**Product**
A flange mount that holds the round stator of a small tubular linear motor on a machine and carries its heat away.

**Who needs it**
Builders of compact linear axes. They need to change a motor without realigning the mount.

**What it fits**
- Stator: 22.95 to 22.98 mm diameter. A lengthwise rib, on the side away from the edge plate, needs a space 10 mm wide reaching 14.5 mm from the axis; R1 corners clear it.
- Flat mounting: axis 15 mm above the machine face. Two M5 threads lie 40 mm apart in a line across the axis.
- Edge mounting, as an alternative: plate 25 mm from the axis, with an M6 screw and a standard slot 8 nut.
- Optional fan or sensor bracket: two rows of M4 fixings, 32 mm apart, opposite the machine face.
- End brackets: two 4 mm openings, 28 mm apart, 4 mm above the machine face.
- All these pairs centre on a line 2.5 mm from the stator axis, away from the edge plate.

**Targets**
- Motor thrust peaks at 70 N. Hold at least 500 N along the axis.
- Fixing the mount to the machine must not change its grip on the stator.
- Any screw the fitter turns may see 4 Nm. The seat must then still release and accept a new stator, with no lasting set.
- The stator gives off up to 40 W. Keep the mount below 80 °C in a 40 °C room, with a fan if needed.
- At most 60 mm along the axis, 65 mm across and 35 mm high.
- At most 150 g.

**Environment**
Indoors, dry, some dust.

**Business**
- 4,000 a year. Three longer versions with the same interfaces will follow.
- Middle price: cost counts, but so do fit and finish.
- We are a general machine-component firm with turning, milling, sheet-metal and assembly shops. Outside suppliers cast, mould, forge, extrude, coat and sell standard hardware.

# The design

**What governs the design**

The 70 N thrust is small. Three things are harder: gripping a smooth tube evenly enough to draw heat from it, surviving a 4 Nm tightening, and fitting five sets of fixings around one bore. I use y across the axis, positive towards the edge plate, and z up from the machine face.

**1. Grip the stator with a split ring**

- Set screws need few cuts, but they push the tube against one line of the bore. The remaining play of 0.02 to 0.08 mm becomes an air gap in the heat path.
- A separate cap needs screws on both sides of the bore. The slot 8 nut takes 9 mm of depth from the edge face, which leaves 25 - 9 - 11.5 = 4.5 mm beside the bore. An M5 clearance hole is 5.5 mm. Screws further out would cross the slot and block the nut, and a wider block doesn't help, because the edge plate's distance is fixed.
- One block with a slit on the rib side needs screws on that side only. The walls round the bore act as the spring that opens it again.

I choose the split block. The 3 mm slit runs from the rib's channel to the front face and leaves an upper and a lower jaw.

**2. Place the screws around the slit**

The front mounting screw stands at y = -22.5, mid-length, so a single central clamp screw would hit it. Two M5 clamp screws stand 15 mm either side of it, leaving 5 mm between the 10 mm counterbores.

The mounting seats are 6 mm above the base. A 5 mm head ends at z = 11, below the slit's lower face at 13.5, so the front screw holds only the lower jaw and doesn't squeeze the bore.

The front counterbore reaches y = -27.5. With the front face at -30, 2.5 mm of wall remains below the fins, and this sets the 55 mm width.

**3. Size the clamp**

At a nut factor of 0.2, 2 Nm on an M5 screw gives 2 / (0.2 x 0.005) = 2 kN, or 4 kN for the pair. The screws lie outside the bore as seen from the bending wall, so the jaw presses on the stator with at least their pull. With friction of 0.15 on two sides, the hold would be 4,000 x 0.15 x 2 = 1,200 N if the jaw closed freely. With 2 mm of wall over the bore, taking up the play would cost about 50 N of pull, an estimate. That wall is about 5.5 mm under its grooves, so it is at most (5.5 / 2)³ = 21 times as stiff and takes at most about 1,050 N. That leaves a hold of (4,000 - 1,050) x 0.15 x 2 = 885 N.

The weak section is the neck between the front top slot and the channel. Its middle is 7.3 mm from the screw line. In a block 30 mm high the neck would be only 4.0 mm. Over 50 mm of length, its bending stress at 2 Nm would be 4,000 x 7.3 / (50 x 4² / 6) = 219 N/mm²; at 4 Nm that doubles and the whole neck yields.

- 6061-T6 yields at about 240 N/mm². In a 4.0 mm neck the notch roots might start to yield near 1.8 Nm, an estimate. 6063-T6 extrudes more easily but can yield near 170.
- Groove and top-slot floors have R0.8 corners and the channel has R1, because these are the notches of the bending jaw.
- To bear 4 Nm even on oiled threads (nut factor 0.15), the neck needs 4.0 x √(4 / 1.8 x 0.2 / 0.15) = 6.9 mm. I raise the finned top to 33.5 mm, within the 35 mm allowed, which makes the neck 7.1 mm.
- At 4 Nm on oiled threads the pair pulls 2 x 4 / (0.15 x 0.005) = 10.7 kN. The neck's nominal stress is then 10,700 x 7.3 / (50 x 7.1² / 6) = 186 N/mm², below yield. The walls round the bore bend too: they are about 5.5 mm over it, 4.7 mm at the rear top slot, 4.5 mm at the side slot and 3.5 mm below it. So grip, release and lasting set are to be tested at 4 Nm.
- I set 2 Nm as the working torque, because it already gives hold enough.

**4. Fit fins over the bending wall**

Seven ribs and a broad land stand on top, parted by five 3 mm grooves and the two M4 slots. Together they give about twice the surface of a plain top, before the screw recesses.

Three grooves are 4 mm deep. The two over the bore are 2.5 mm deep and leave about 5.5 mm of wall to carry the clamp's pull; at 4 mm they would leave only 4. The crown has 7 mm of metal and a groove there would leave 4.5, so it stays a plain land 9.6 mm wide.

The outside, without the base, is about 0.013 m². At 10 W/m²K and a 40 K rise, still air takes only about 5 W. Most of the heat must leave through the base or with the fan.

**5. Cut the seats**

- The bore is 23 H8, 50 mm long, with no shoulder, so the stator slides in from either end and can be set along the axis.
- The clamp seats are 7.5 mm deep. The front top slot is 7 mm deep, so a seat shallower than 7 mm would be partly missing.
- The side slot has an 8.2 mm mouth, 2.2 mm lips and a 16.5 mm chamber for the slot 8 nut.
- The top slots have 4.8 mm mouths and 7.5 mm chambers for thin M4 square nuts.

**6. Extrude the section**

Milling from bar would need undercutting passes in three T-slots on 4,000 blocks a year. Die casting would need long cores for those slots, and its usual alloys stretch too little for a bending jaw. An extrusion gives the fins, T-slots, channel and end openings at once, and the longer versions can share the die.

**Making the body**

- Extrude one constant section with rounded corners. Leave the slit closed: a die tongue as wide as the bore, held by a 3 mm neck, would break. A 1.5 mm deep groove marks the slit's mouth.
- Extrude the bore 22 mm across, leaving 0.5 mm a side to machine.
- Saw blanks. Face and chamfer each end and rough the bore from both, while the ring is closed and stiff.
- From the finned side, mill the counterbores with a bull-nose cutter, because the ribs would push a drill aside. It leaves R0.75 round the seats.
- Saw the slit, then tap the lower jaw, so the threads start clean.
- Finish the bore last, after the slit ring has sprung. Hold the block by its base edges, with the upper jaw free.
- Tumble and anodise black. Cut the bore and threads slightly oversize for the coating.

**Bought parts**

- Two ISO 4762 M5 x 25 screws, class 8.8, zinc plated. The tip stops 1 mm above the base, with 12.5 mm in the thread including the tip chamfer.

**Assembly**

1. Gauge the bore, threads and slots.
2. Run both clamp screws in until the heads just touch.
3. Fix the block to the machine by its two M5 screws or by the slot nut. The rear M5 head stands in the side slot, so it is one or the other.
4. Slide any nut into the front top slot. A clamp screw must be taken out to let it pass.
5. Slide in the stator and tighten the screws in turn to 2 Nm. Never tighten an empty bore hard.
6. Fit the fan or bracket.

**Check against the brief**

| Target | Verdict |
| --- | --- |
| Stator and rib | Bore met: 23 H8. Channel missed: 10 mm wide to 14.5 mm, but taking up the play swings the jaw about 0.4° and narrows it by 19.5 x 0.007 = 0.14 mm. The die must add that and the channel's tolerances |
| Hold 500 N | Met by calculation at the bore: 885 N at 2 Nm. On edge, the slot nut holds along the axis by friction alone; to be tested |
| Mounting leaves grip alone | Met when flat, if the block is fixed before the stator is clamped: the front head sits below the slit. Clamping a loose block can bow its base, with only 3.5 mm of wall under the bore, and bolting it down may then change the grip; to be tested. On edge: to be tested |
| 4 Nm with no lasting set | Missed with an empty bore: 8,000 x 29 / (50 x 5.5² / 6) = 920 N/mm² in the wall over it, so the slit needs a stop, which isn't in the model yet. With a stator, not shown: the neck's nominal stress is 186 N/mm² on oiled threads, against a yield of about 240, but by the estimate above its notch roots pass by only 6%; their stress is to be worked out. Release and lasting set of the whole jaw are to be tested at 4 Nm, and the screws may bend slightly (an estimate) |
| Below 80 °C at 40 W | To be tested; edge mounting is the worse case, with less contact area |
| Flat and edge mounting | Met for fit, one at a time. On edge, the side slot's lips are to be tested with 4 Nm on the M6 screw, because the rear counterbore leaves only 2.5 mm of wall above the upper lip at mid-length |
| M4 rows 32 mm apart | Met for spacing only. With the clamp screws in, a front nut holds best centred about 7 mm either side of mid-length, where 5 mm of the outer lip is left between the counterbores. 4 Nm is missed there: an M4 screw pulls 4 / (0.2 x 0.004) = 5 kN, and 2,500 / (5 x 2.2) = 227 N/mm² exceeds the alloy's shear strength of about 205. The lips must be thickened and their strength tested |
| End openings | Met: 4 mm, right through |
| 60 x 65 x 35 mm | Met: 50 x 55 x 33.5 mm, screw heads below the fins |
| 150 g | Met: about 144 g with the clamp screws. The section, 1,070 mm² x 50 mm, is 144 g before drilling; the holes remove slightly more than the screws add |
| Longer versions | Met for the section, which is cut longer; the number and places of the clamp screws are still to be set for each length |
| Middle price | Not costed |
| Motor change without realigning | Met if the jaw releases: the block stays fixed while the clamp screws are slackened |
| Dry room, some dust | Anodising and zinc suit it; the heat test must include dusty grooves |

Two thin walls follow from the fixed hole positions. There is 1 mm between the rear counterbore and the bore, and 0.5 mm between the mounting seats and the end openings. The R0.75 seat corner keeps that 0.5 mm, so the seats and openings have their own position tolerances, 0.1 and 0.3 mm.

design.py (build123d, millimetres) builds the pieces and their assembly, and ends with product, the parts list, where each made piece names the folder of its shop programs. Its other words: bodies: what moves as one, the first standing still; joints: a tree, each at 0 in the pose drawn; followers: pushed along until they touch; order: each copy with the way it comes from, and how far; show: about six seconds of the product at work; stands: false if it is held, hung or bolted down; mounted: what a wall, door or bench holds; comes_out: pulls right out; part_of: the larger machine; limbs: a latch, tab or flap that bends as part of its piece; yearly: how many are made in a year; spec: the ratings, loads, sizes and flows of such a product; tolerances: datums, sizes and fits that matter, by piece.

FILE: design.py
"""Finned clamp flange for the 23 mm stator of a tubular linear motor."""
from math import isclose, radians, sqrt

from build123d import *


# Envelope: x along the bore, y = 0 on its axis, z = 0 on the base
LENGTH, WIDTH, HEIGHT = 50, 55, 33.5  # the height leaves a neck of 7.1 between front top slot and channel, for 4 Nm
AXIS_Z = 15
BACK_Y = 25
FRONT_Y = BACK_Y - WIDTH
MID_Y = (FRONT_Y + BACK_Y) / 2
CORNER_R, TIP_R, STEP_R, CHAMFER = 0.8, 0.5, 0.4, 0.4
FLOOR_R = 0.8  # in grooves and top slots, whose floors are the notches of the bending jaw

# Stator seat, 23 H8 when slit and anodised, and the channel for the stator's rib
BORE_D, BORE_BREAK = 23, 0.2
BORE_STOCK = 0.5  # a side, left by the die for roughing and boring
CHANNEL_W, CHANNEL_Y, CHANNEL_R, CHANNEL_BLEND = 10, -14.5, 1, 2

# Clamping slit: the die forms its rounded mouth, a saw cuts the rest
SLIT_W = 3
SLIT_MOUTH = 1.5

# Cooling grooves: (centre y, depth)
GROOVE_W, DEEP, SHALLOW, OUTER_RIB = 3, 4, 2.5, 2.2
OUTER_GROOVE = (WIDTH - GROOVE_W) / 2 - OUTER_RIB
GROOVES = [(MID_Y - OUTER_GROOVE, DEEP), (-11.6, DEEP), (-6.1, SHALLOW), (6.5, SHALLOW), (MID_Y + OUTER_GROOVE, DEEP)]

# T-slots: (width, depth) at each corner down a flank
TOP_SLOT = [(4.8, 0), (4.8, 2.2), (7.5, 2.2), (7.5, 5), (5, 5), (5, 7)]  # for thin M4 nuts, DIN 562, 7 x 2.2
TOP_SLOT_PITCH = 32
SIDE_SLOT = [(8.2, 0), (8.2, 2.2), (16.5, 2.2), (16.5, 5.5), (8, 9)]  # profile slot B8, for an M6 slot nut

# Lengthwise holes; they run right through
PORT_D, PORT_PITCH, PORT_Z = 4, 28, 4

# Clamp and mounting holes for ISO 4762 M5 screws
CBORE_D, CLEAR_D, THREAD_D, THREAD_PITCH = 10, 5.5, 5, 0.8
CLAMP_PITCH, MOUNT_PITCH = 30, 40
CLAMP_CBORE = 7.5  # below the T-slot's floor, so the whole seat is milled
MOUNT_CBORE = HEIGHT - 6  # as on the whole series, whose mounting screws clamp 6 of base, below the slit
CBORE_R = 0.75  # round each seat, outside the head's bearing face; it keeps 0.5 of wall to the lengthwise holes
CLAMP_Y = MID_Y - MOUNT_PITCH / 2
CLAMP_HOLES = [(side * CLAMP_PITCH / 2, CLAMP_Y) for side in (-1, 1)]
MOUNT_HOLES = [(0, MID_Y + side * MOUNT_PITCH / 2) for side in (-1, 1)]
SEAT_Z = HEIGHT - CLAMP_CBORE

# Clamp screw, ISO 4762 M5, class 8.8
HEAD_D, HEAD_H, HEAD_R, SOCKET_AF, SOCKET_DEPTH, TIP_CHAMFER = 8.5, 5, 0.5, 4, 2.75, 0.6
SCREW_L = 25
SOCKET_ANGLES = (15, 35)

# The upper jaw bends all along the wall over and beside the bore; here it is one hinge behind the broad land
WEB_Y = GROOVES[3][0] - GROOVE_W / 2
WEB_Z = (HEIGHT - SHALLOW + AXIS_Z + sqrt((BORE_D / 2) ** 2 - WEB_Y ** 2)) / 2
JAW_SWING = 0.9  # degrees: 0.4 take up the stator's play, the rest is the jaw's give at 4 Nm
TIGHT = -int(360 * radians(JAW_SWING) * (WEB_Y - CLAMP_Y - HEAD_D / 2) / THREAD_PITCH)  # the head bears on its inner edge
UNSCREWED = 360 * (SCREW_L - SEAT_Z + AXIS_Z - SLIT_W / 2) / THREAD_PITCH


def t_slot(flank):
    """A T-slot's corners, with its mouth on the origin and its depth along -y."""
    return [(-w / 2, -d) for w, d in flank] + [(w / 2, -d) for w, d in reversed(flank)]


def corner_kind(corner):
    """Where a corner of the section lies: 0 at a slot's step, 1 on a floor, 2 at a tip, 3 at an outer corner."""
    outer_faces = isclose(abs(corner.X - MID_Y), WIDTH / 2) + isclose(abs(corner.Y - HEIGHT / 2), HEIGHT / 2)
    on_floor = any(isclose(HEIGHT - corner.Y, depth) for depth in (SHALLOW, DEEP, TOP_SLOT[-1][1]))
    return outer_faces + 1 if outer_faces else int(on_floor)


def profile():
    """The section in (y, z) as it leaves the extrusion die: bore small, slit still closed."""
    with BuildSketch() as section:
        with Locations((MID_Y, HEIGHT / 2)):
            Rectangle(WIDTH, HEIGHT)
        for y, depth in GROOVES:
            with Locations((y, HEIGHT)):
                Rectangle(GROOVE_W, depth, align=(Align.CENTER, Align.MAX), mode=Mode.SUBTRACT)
        with Locations((MID_Y, HEIGHT)), GridLocations(TOP_SLOT_PITCH, 0, 2, 1):
            Polygon(*t_slot(TOP_SLOT), align=None, mode=Mode.SUBTRACT)
        with Locations((BACK_Y, AXIS_Z)):
            Polygon(*t_slot(SIDE_SLOT), align=None, rotation=-90, mode=Mode.SUBTRACT)
        with Locations((FRONT_Y, AXIS_Z)):
            Rectangle(SLIT_MOUTH, SLIT_W, align=(Align.MIN, Align.CENTER), mode=Mode.SUBTRACT)
        for kind, radius in enumerate((STEP_R, FLOOR_R, TIP_R, CORNER_R)):
            fillet([corner for corner in section.vertices() if corner_kind(corner) == kind], radius)

        with BuildSketch(mode=Mode.SUBTRACT) as hollow:
            with Locations((0, AXIS_Z)):
                Circle(BORE_D / 2 - BORE_STOCK)
                Rectangle(-CHANNEL_Y, CHANNEL_W, align=(Align.MAX, Align.CENTER))
            fillet(hollow.vertices().group_by(Axis.X)[1], CHANNEL_BLEND)
            fillet(hollow.vertices().group_by(Axis.X)[0], CHANNEL_R)
        with Locations((MID_Y, PORT_Z)), GridLocations(PORT_PITCH, 0, 2, 1):
            Circle(PORT_D / 2, mode=Mode.SUBTRACT)
    return section.sketch


def counterbore(depth):
    """The room of a counterbore, with its mouth on the origin and a radius round its seat."""
    with BuildPart() as room:
        Cylinder(CBORE_D / 2, depth, align=(Align.CENTER, Align.CENTER, Align.MAX))
        fillet(room.edges().sort_by(Axis.Z)[0], CBORE_R)
    return room.part


def make_flange_body():
    section, mount_cbore, clamp_cbore = profile(), counterbore(MOUNT_CBORE), counterbore(CLAMP_CBORE)
    with BuildPart() as body:
        with BuildSketch(Plane.YZ):
            add(section)
        extrude(amount=LENGTH / 2, both=True)

        # Ends, chamfered along fins and base
        with BuildSketch(Plane.XZ) as side:
            Rectangle(LENGTH, HEIGHT, align=(Align.CENTER, Align.MIN))
            chamfer(side.vertices(), CHAMFER)
        extrude(amount=WIDTH, both=True, mode=Mode.INTERSECT)

        # Finished bore and slit
        with BuildSketch(Plane.YZ), Locations((0, AXIS_Z)):
            Circle(BORE_D / 2)
            Rectangle(-FRONT_Y, SLIT_W, align=(Align.MAX, Align.CENTER))
        extrude(amount=LENGTH / 2, both=True, mode=Mode.SUBTRACT)
        with Locations(*[Plane((side * LENGTH / 2, 0, AXIS_Z), z_dir=(side, 0, 0)) for side in (-1, 1)]):
            CounterSinkHole(BORE_D / 2, BORE_D / 2 + BORE_BREAK, depth=BORE_BREAK, counter_sink_angle=90)

        # Screw holes; the clamp screws pass the upper jaw and screw into the lower one
        with Locations(Plane.XY.offset(HEIGHT)):
            with Locations(*MOUNT_HOLES):
                add(mount_cbore, mode=Mode.SUBTRACT)
                Hole(CLEAR_D / 2)
            with Locations(*CLAMP_HOLES):
                add(clamp_cbore, mode=Mode.SUBTRACT)
                Hole(CLEAR_D / 2, depth=HEIGHT - AXIS_Z)
                Hole(THREAD_D / 2)
            with Locations(*MOUNT_HOLES, *CLAMP_HOLES):
                CounterSinkHole(CBORE_D / 2, CBORE_D / 2 + CHAMFER, depth=CHAMFER, counter_sink_angle=90)
    return body.part


def make_clamp_screw():
    with BuildPart() as screw:
        Cylinder(HEAD_D / 2, HEAD_H, align=(Align.CENTER, Align.CENTER, Align.MIN))
        fillet(screw.edges().sort_by(Axis.Z)[-1], HEAD_R)
        Cylinder(THREAD_D / 2, SCREW_L, align=(Align.CENTER, Align.CENTER, Align.MAX))
        chamfer(screw.edges().sort_by(Axis.Z)[0], TIP_CHAMFER)
        with BuildSketch(Plane.XY.offset(HEAD_H)):
            RegularPolygon(SOCKET_AF / 2, 6, major_radius=False)
        extrude(amount=-SOCKET_DEPTH, mode=Mode.SUBTRACT)
    return screw.part


if __name__ == "__main__":
    flange_body, clamp_screw = make_flange_body(), make_clamp_screw()
    assembly = Compound(children=[
        Location((0, 0, 0)) * flange_body,  # Flange body-1
        *[Location((x, y, SEAT_Z), angle) * clamp_screw for (x, y), angle in zip(CLAMP_HOLES, SOCKET_ANGLES)],  # Clamp screw
    ])

product = {
    "name": "Linear motor clamp flange 23 x 50",
    "yearly": 4000,
    "part_of": "linear motor axis",
    "pieces": {
        # 6061 for the neck between top slot and channel, which carries the screws' whole pull
        "Flange body": {"folder": "flange_body", "material": "aluminium 6061-T6", "finish": "black anodised aluminium"},
        "Clamp screw": {"bought": f"ISO4762 M{THREAD_D}x{SCREW_L}", "finish": "zinc steel"},
    },
    "bodies": {"flange": ["Flange body-1"], "screw 1": ["Clamp screw-1"], "screw 2": ["Clamp screw-2"]},
    # Tightening ends by torque against the stator, which is no part of the product; here the ranges end there
    "joints": [{"name": f"screw {n}", "type": "screw", "on": "flange", "moves": f"screw {n}", "at": [x, y, SEAT_Z], "axis": [0, 0, 1],
                "pitch": THREAD_PITCH, "range": [TIGHT, UNSCREWED], "comes_out": True} for n, (x, y) in enumerate(CLAMP_HOLES, 1)],
    "limbs": [{"name": "jaw", "of": "Flange body-1", "box": [[-LENGTH, -WIDTH, AXIS_Z], [LENGTH, WEB_Y, 2 * HEIGHT]],
               "at": [0, WEB_Y, WEB_Z], "axis": [1, 0, 0], "range": [0, JAW_SWING]}],
    "followers": [{"joint": "jaw", "between": ["jaw", f"Clamp screw-{n}"], "toward": -1} for n in (1, 2)],
    "order": [{"put": ["Flange body-1"]}, {"put": ["Clamp screw-1", "Clamp screw-2"], "from": [0, 0, 1], "travel": 35}],
    "show": [{"move": {"screw 1": 1080, "screw 2": 1080}, "seconds": 1.5}, {"move": {"screw 1": 0}, "seconds": 1.2},
             {"move": {"screw 2": 0}, "seconds": 1.2}, {"move": {"screw 1": TIGHT, "screw 2": TIGHT}, "seconds": 1.2},
             {"move": {"screw 1": 0, "screw 2": 0}, "seconds": 1}],
    "stands": False, "mounted": ["Flange body-1"],  # by the machine's own two M5 screws, or its slot nut
    "spec": {
        "size": [LENGTH, WIDTH, HEIGHT], "grams": 144,
        "mates": [["Flange body-1", "slot B8", [0, BACK_Y, AXIS_Z], [0, 1, 0]], ["Flange body-1", f"holes {MOUNT_PITCH}"],  # two in a row, no square
                  ["Flange body-1", f"stator bore {BORE_D} H8", [LENGTH / 2, 0, AXIS_Z], [1, 0, 0]]],
        "loads": [{"on": "Flange body-1", "newtons": 70, "way": [1, 0, 0], "at": [0, 0, AXIS_Z - BORE_D / 2]},  # the motor's peak thrust
                  *[{"joint": f"screw {n}", "newton_metres": 4} for n in (1, 2)]],
    },
    "tolerances": {"Flange body": {"general": "ISO 2768-mK", "datums": [[0, 0, 0], [0, BACK_Y, PORT_Z], [LENGTH / 2, CLAMP_Y, PORT_Z]],
                                   "features": [{"at": [0, 0, AXIS_Z], "d": BORE_D, "size": "H8", "position": 0.1, "ra": 1.6},
                                                # mounting seats and lengthwise holes, for the wall between them
                                                *[{"at": [x + CLEAR_D / 2 + 1, y, HEIGHT - MOUNT_CBORE], "place": 0.1} for x, y in MOUNT_HOLES],
                                                *[{"at": [0, MID_Y + side * PORT_PITCH / 2, PORT_Z], "d": PORT_D, "position": 0.3} for side in (-1, 1)]]}},
}
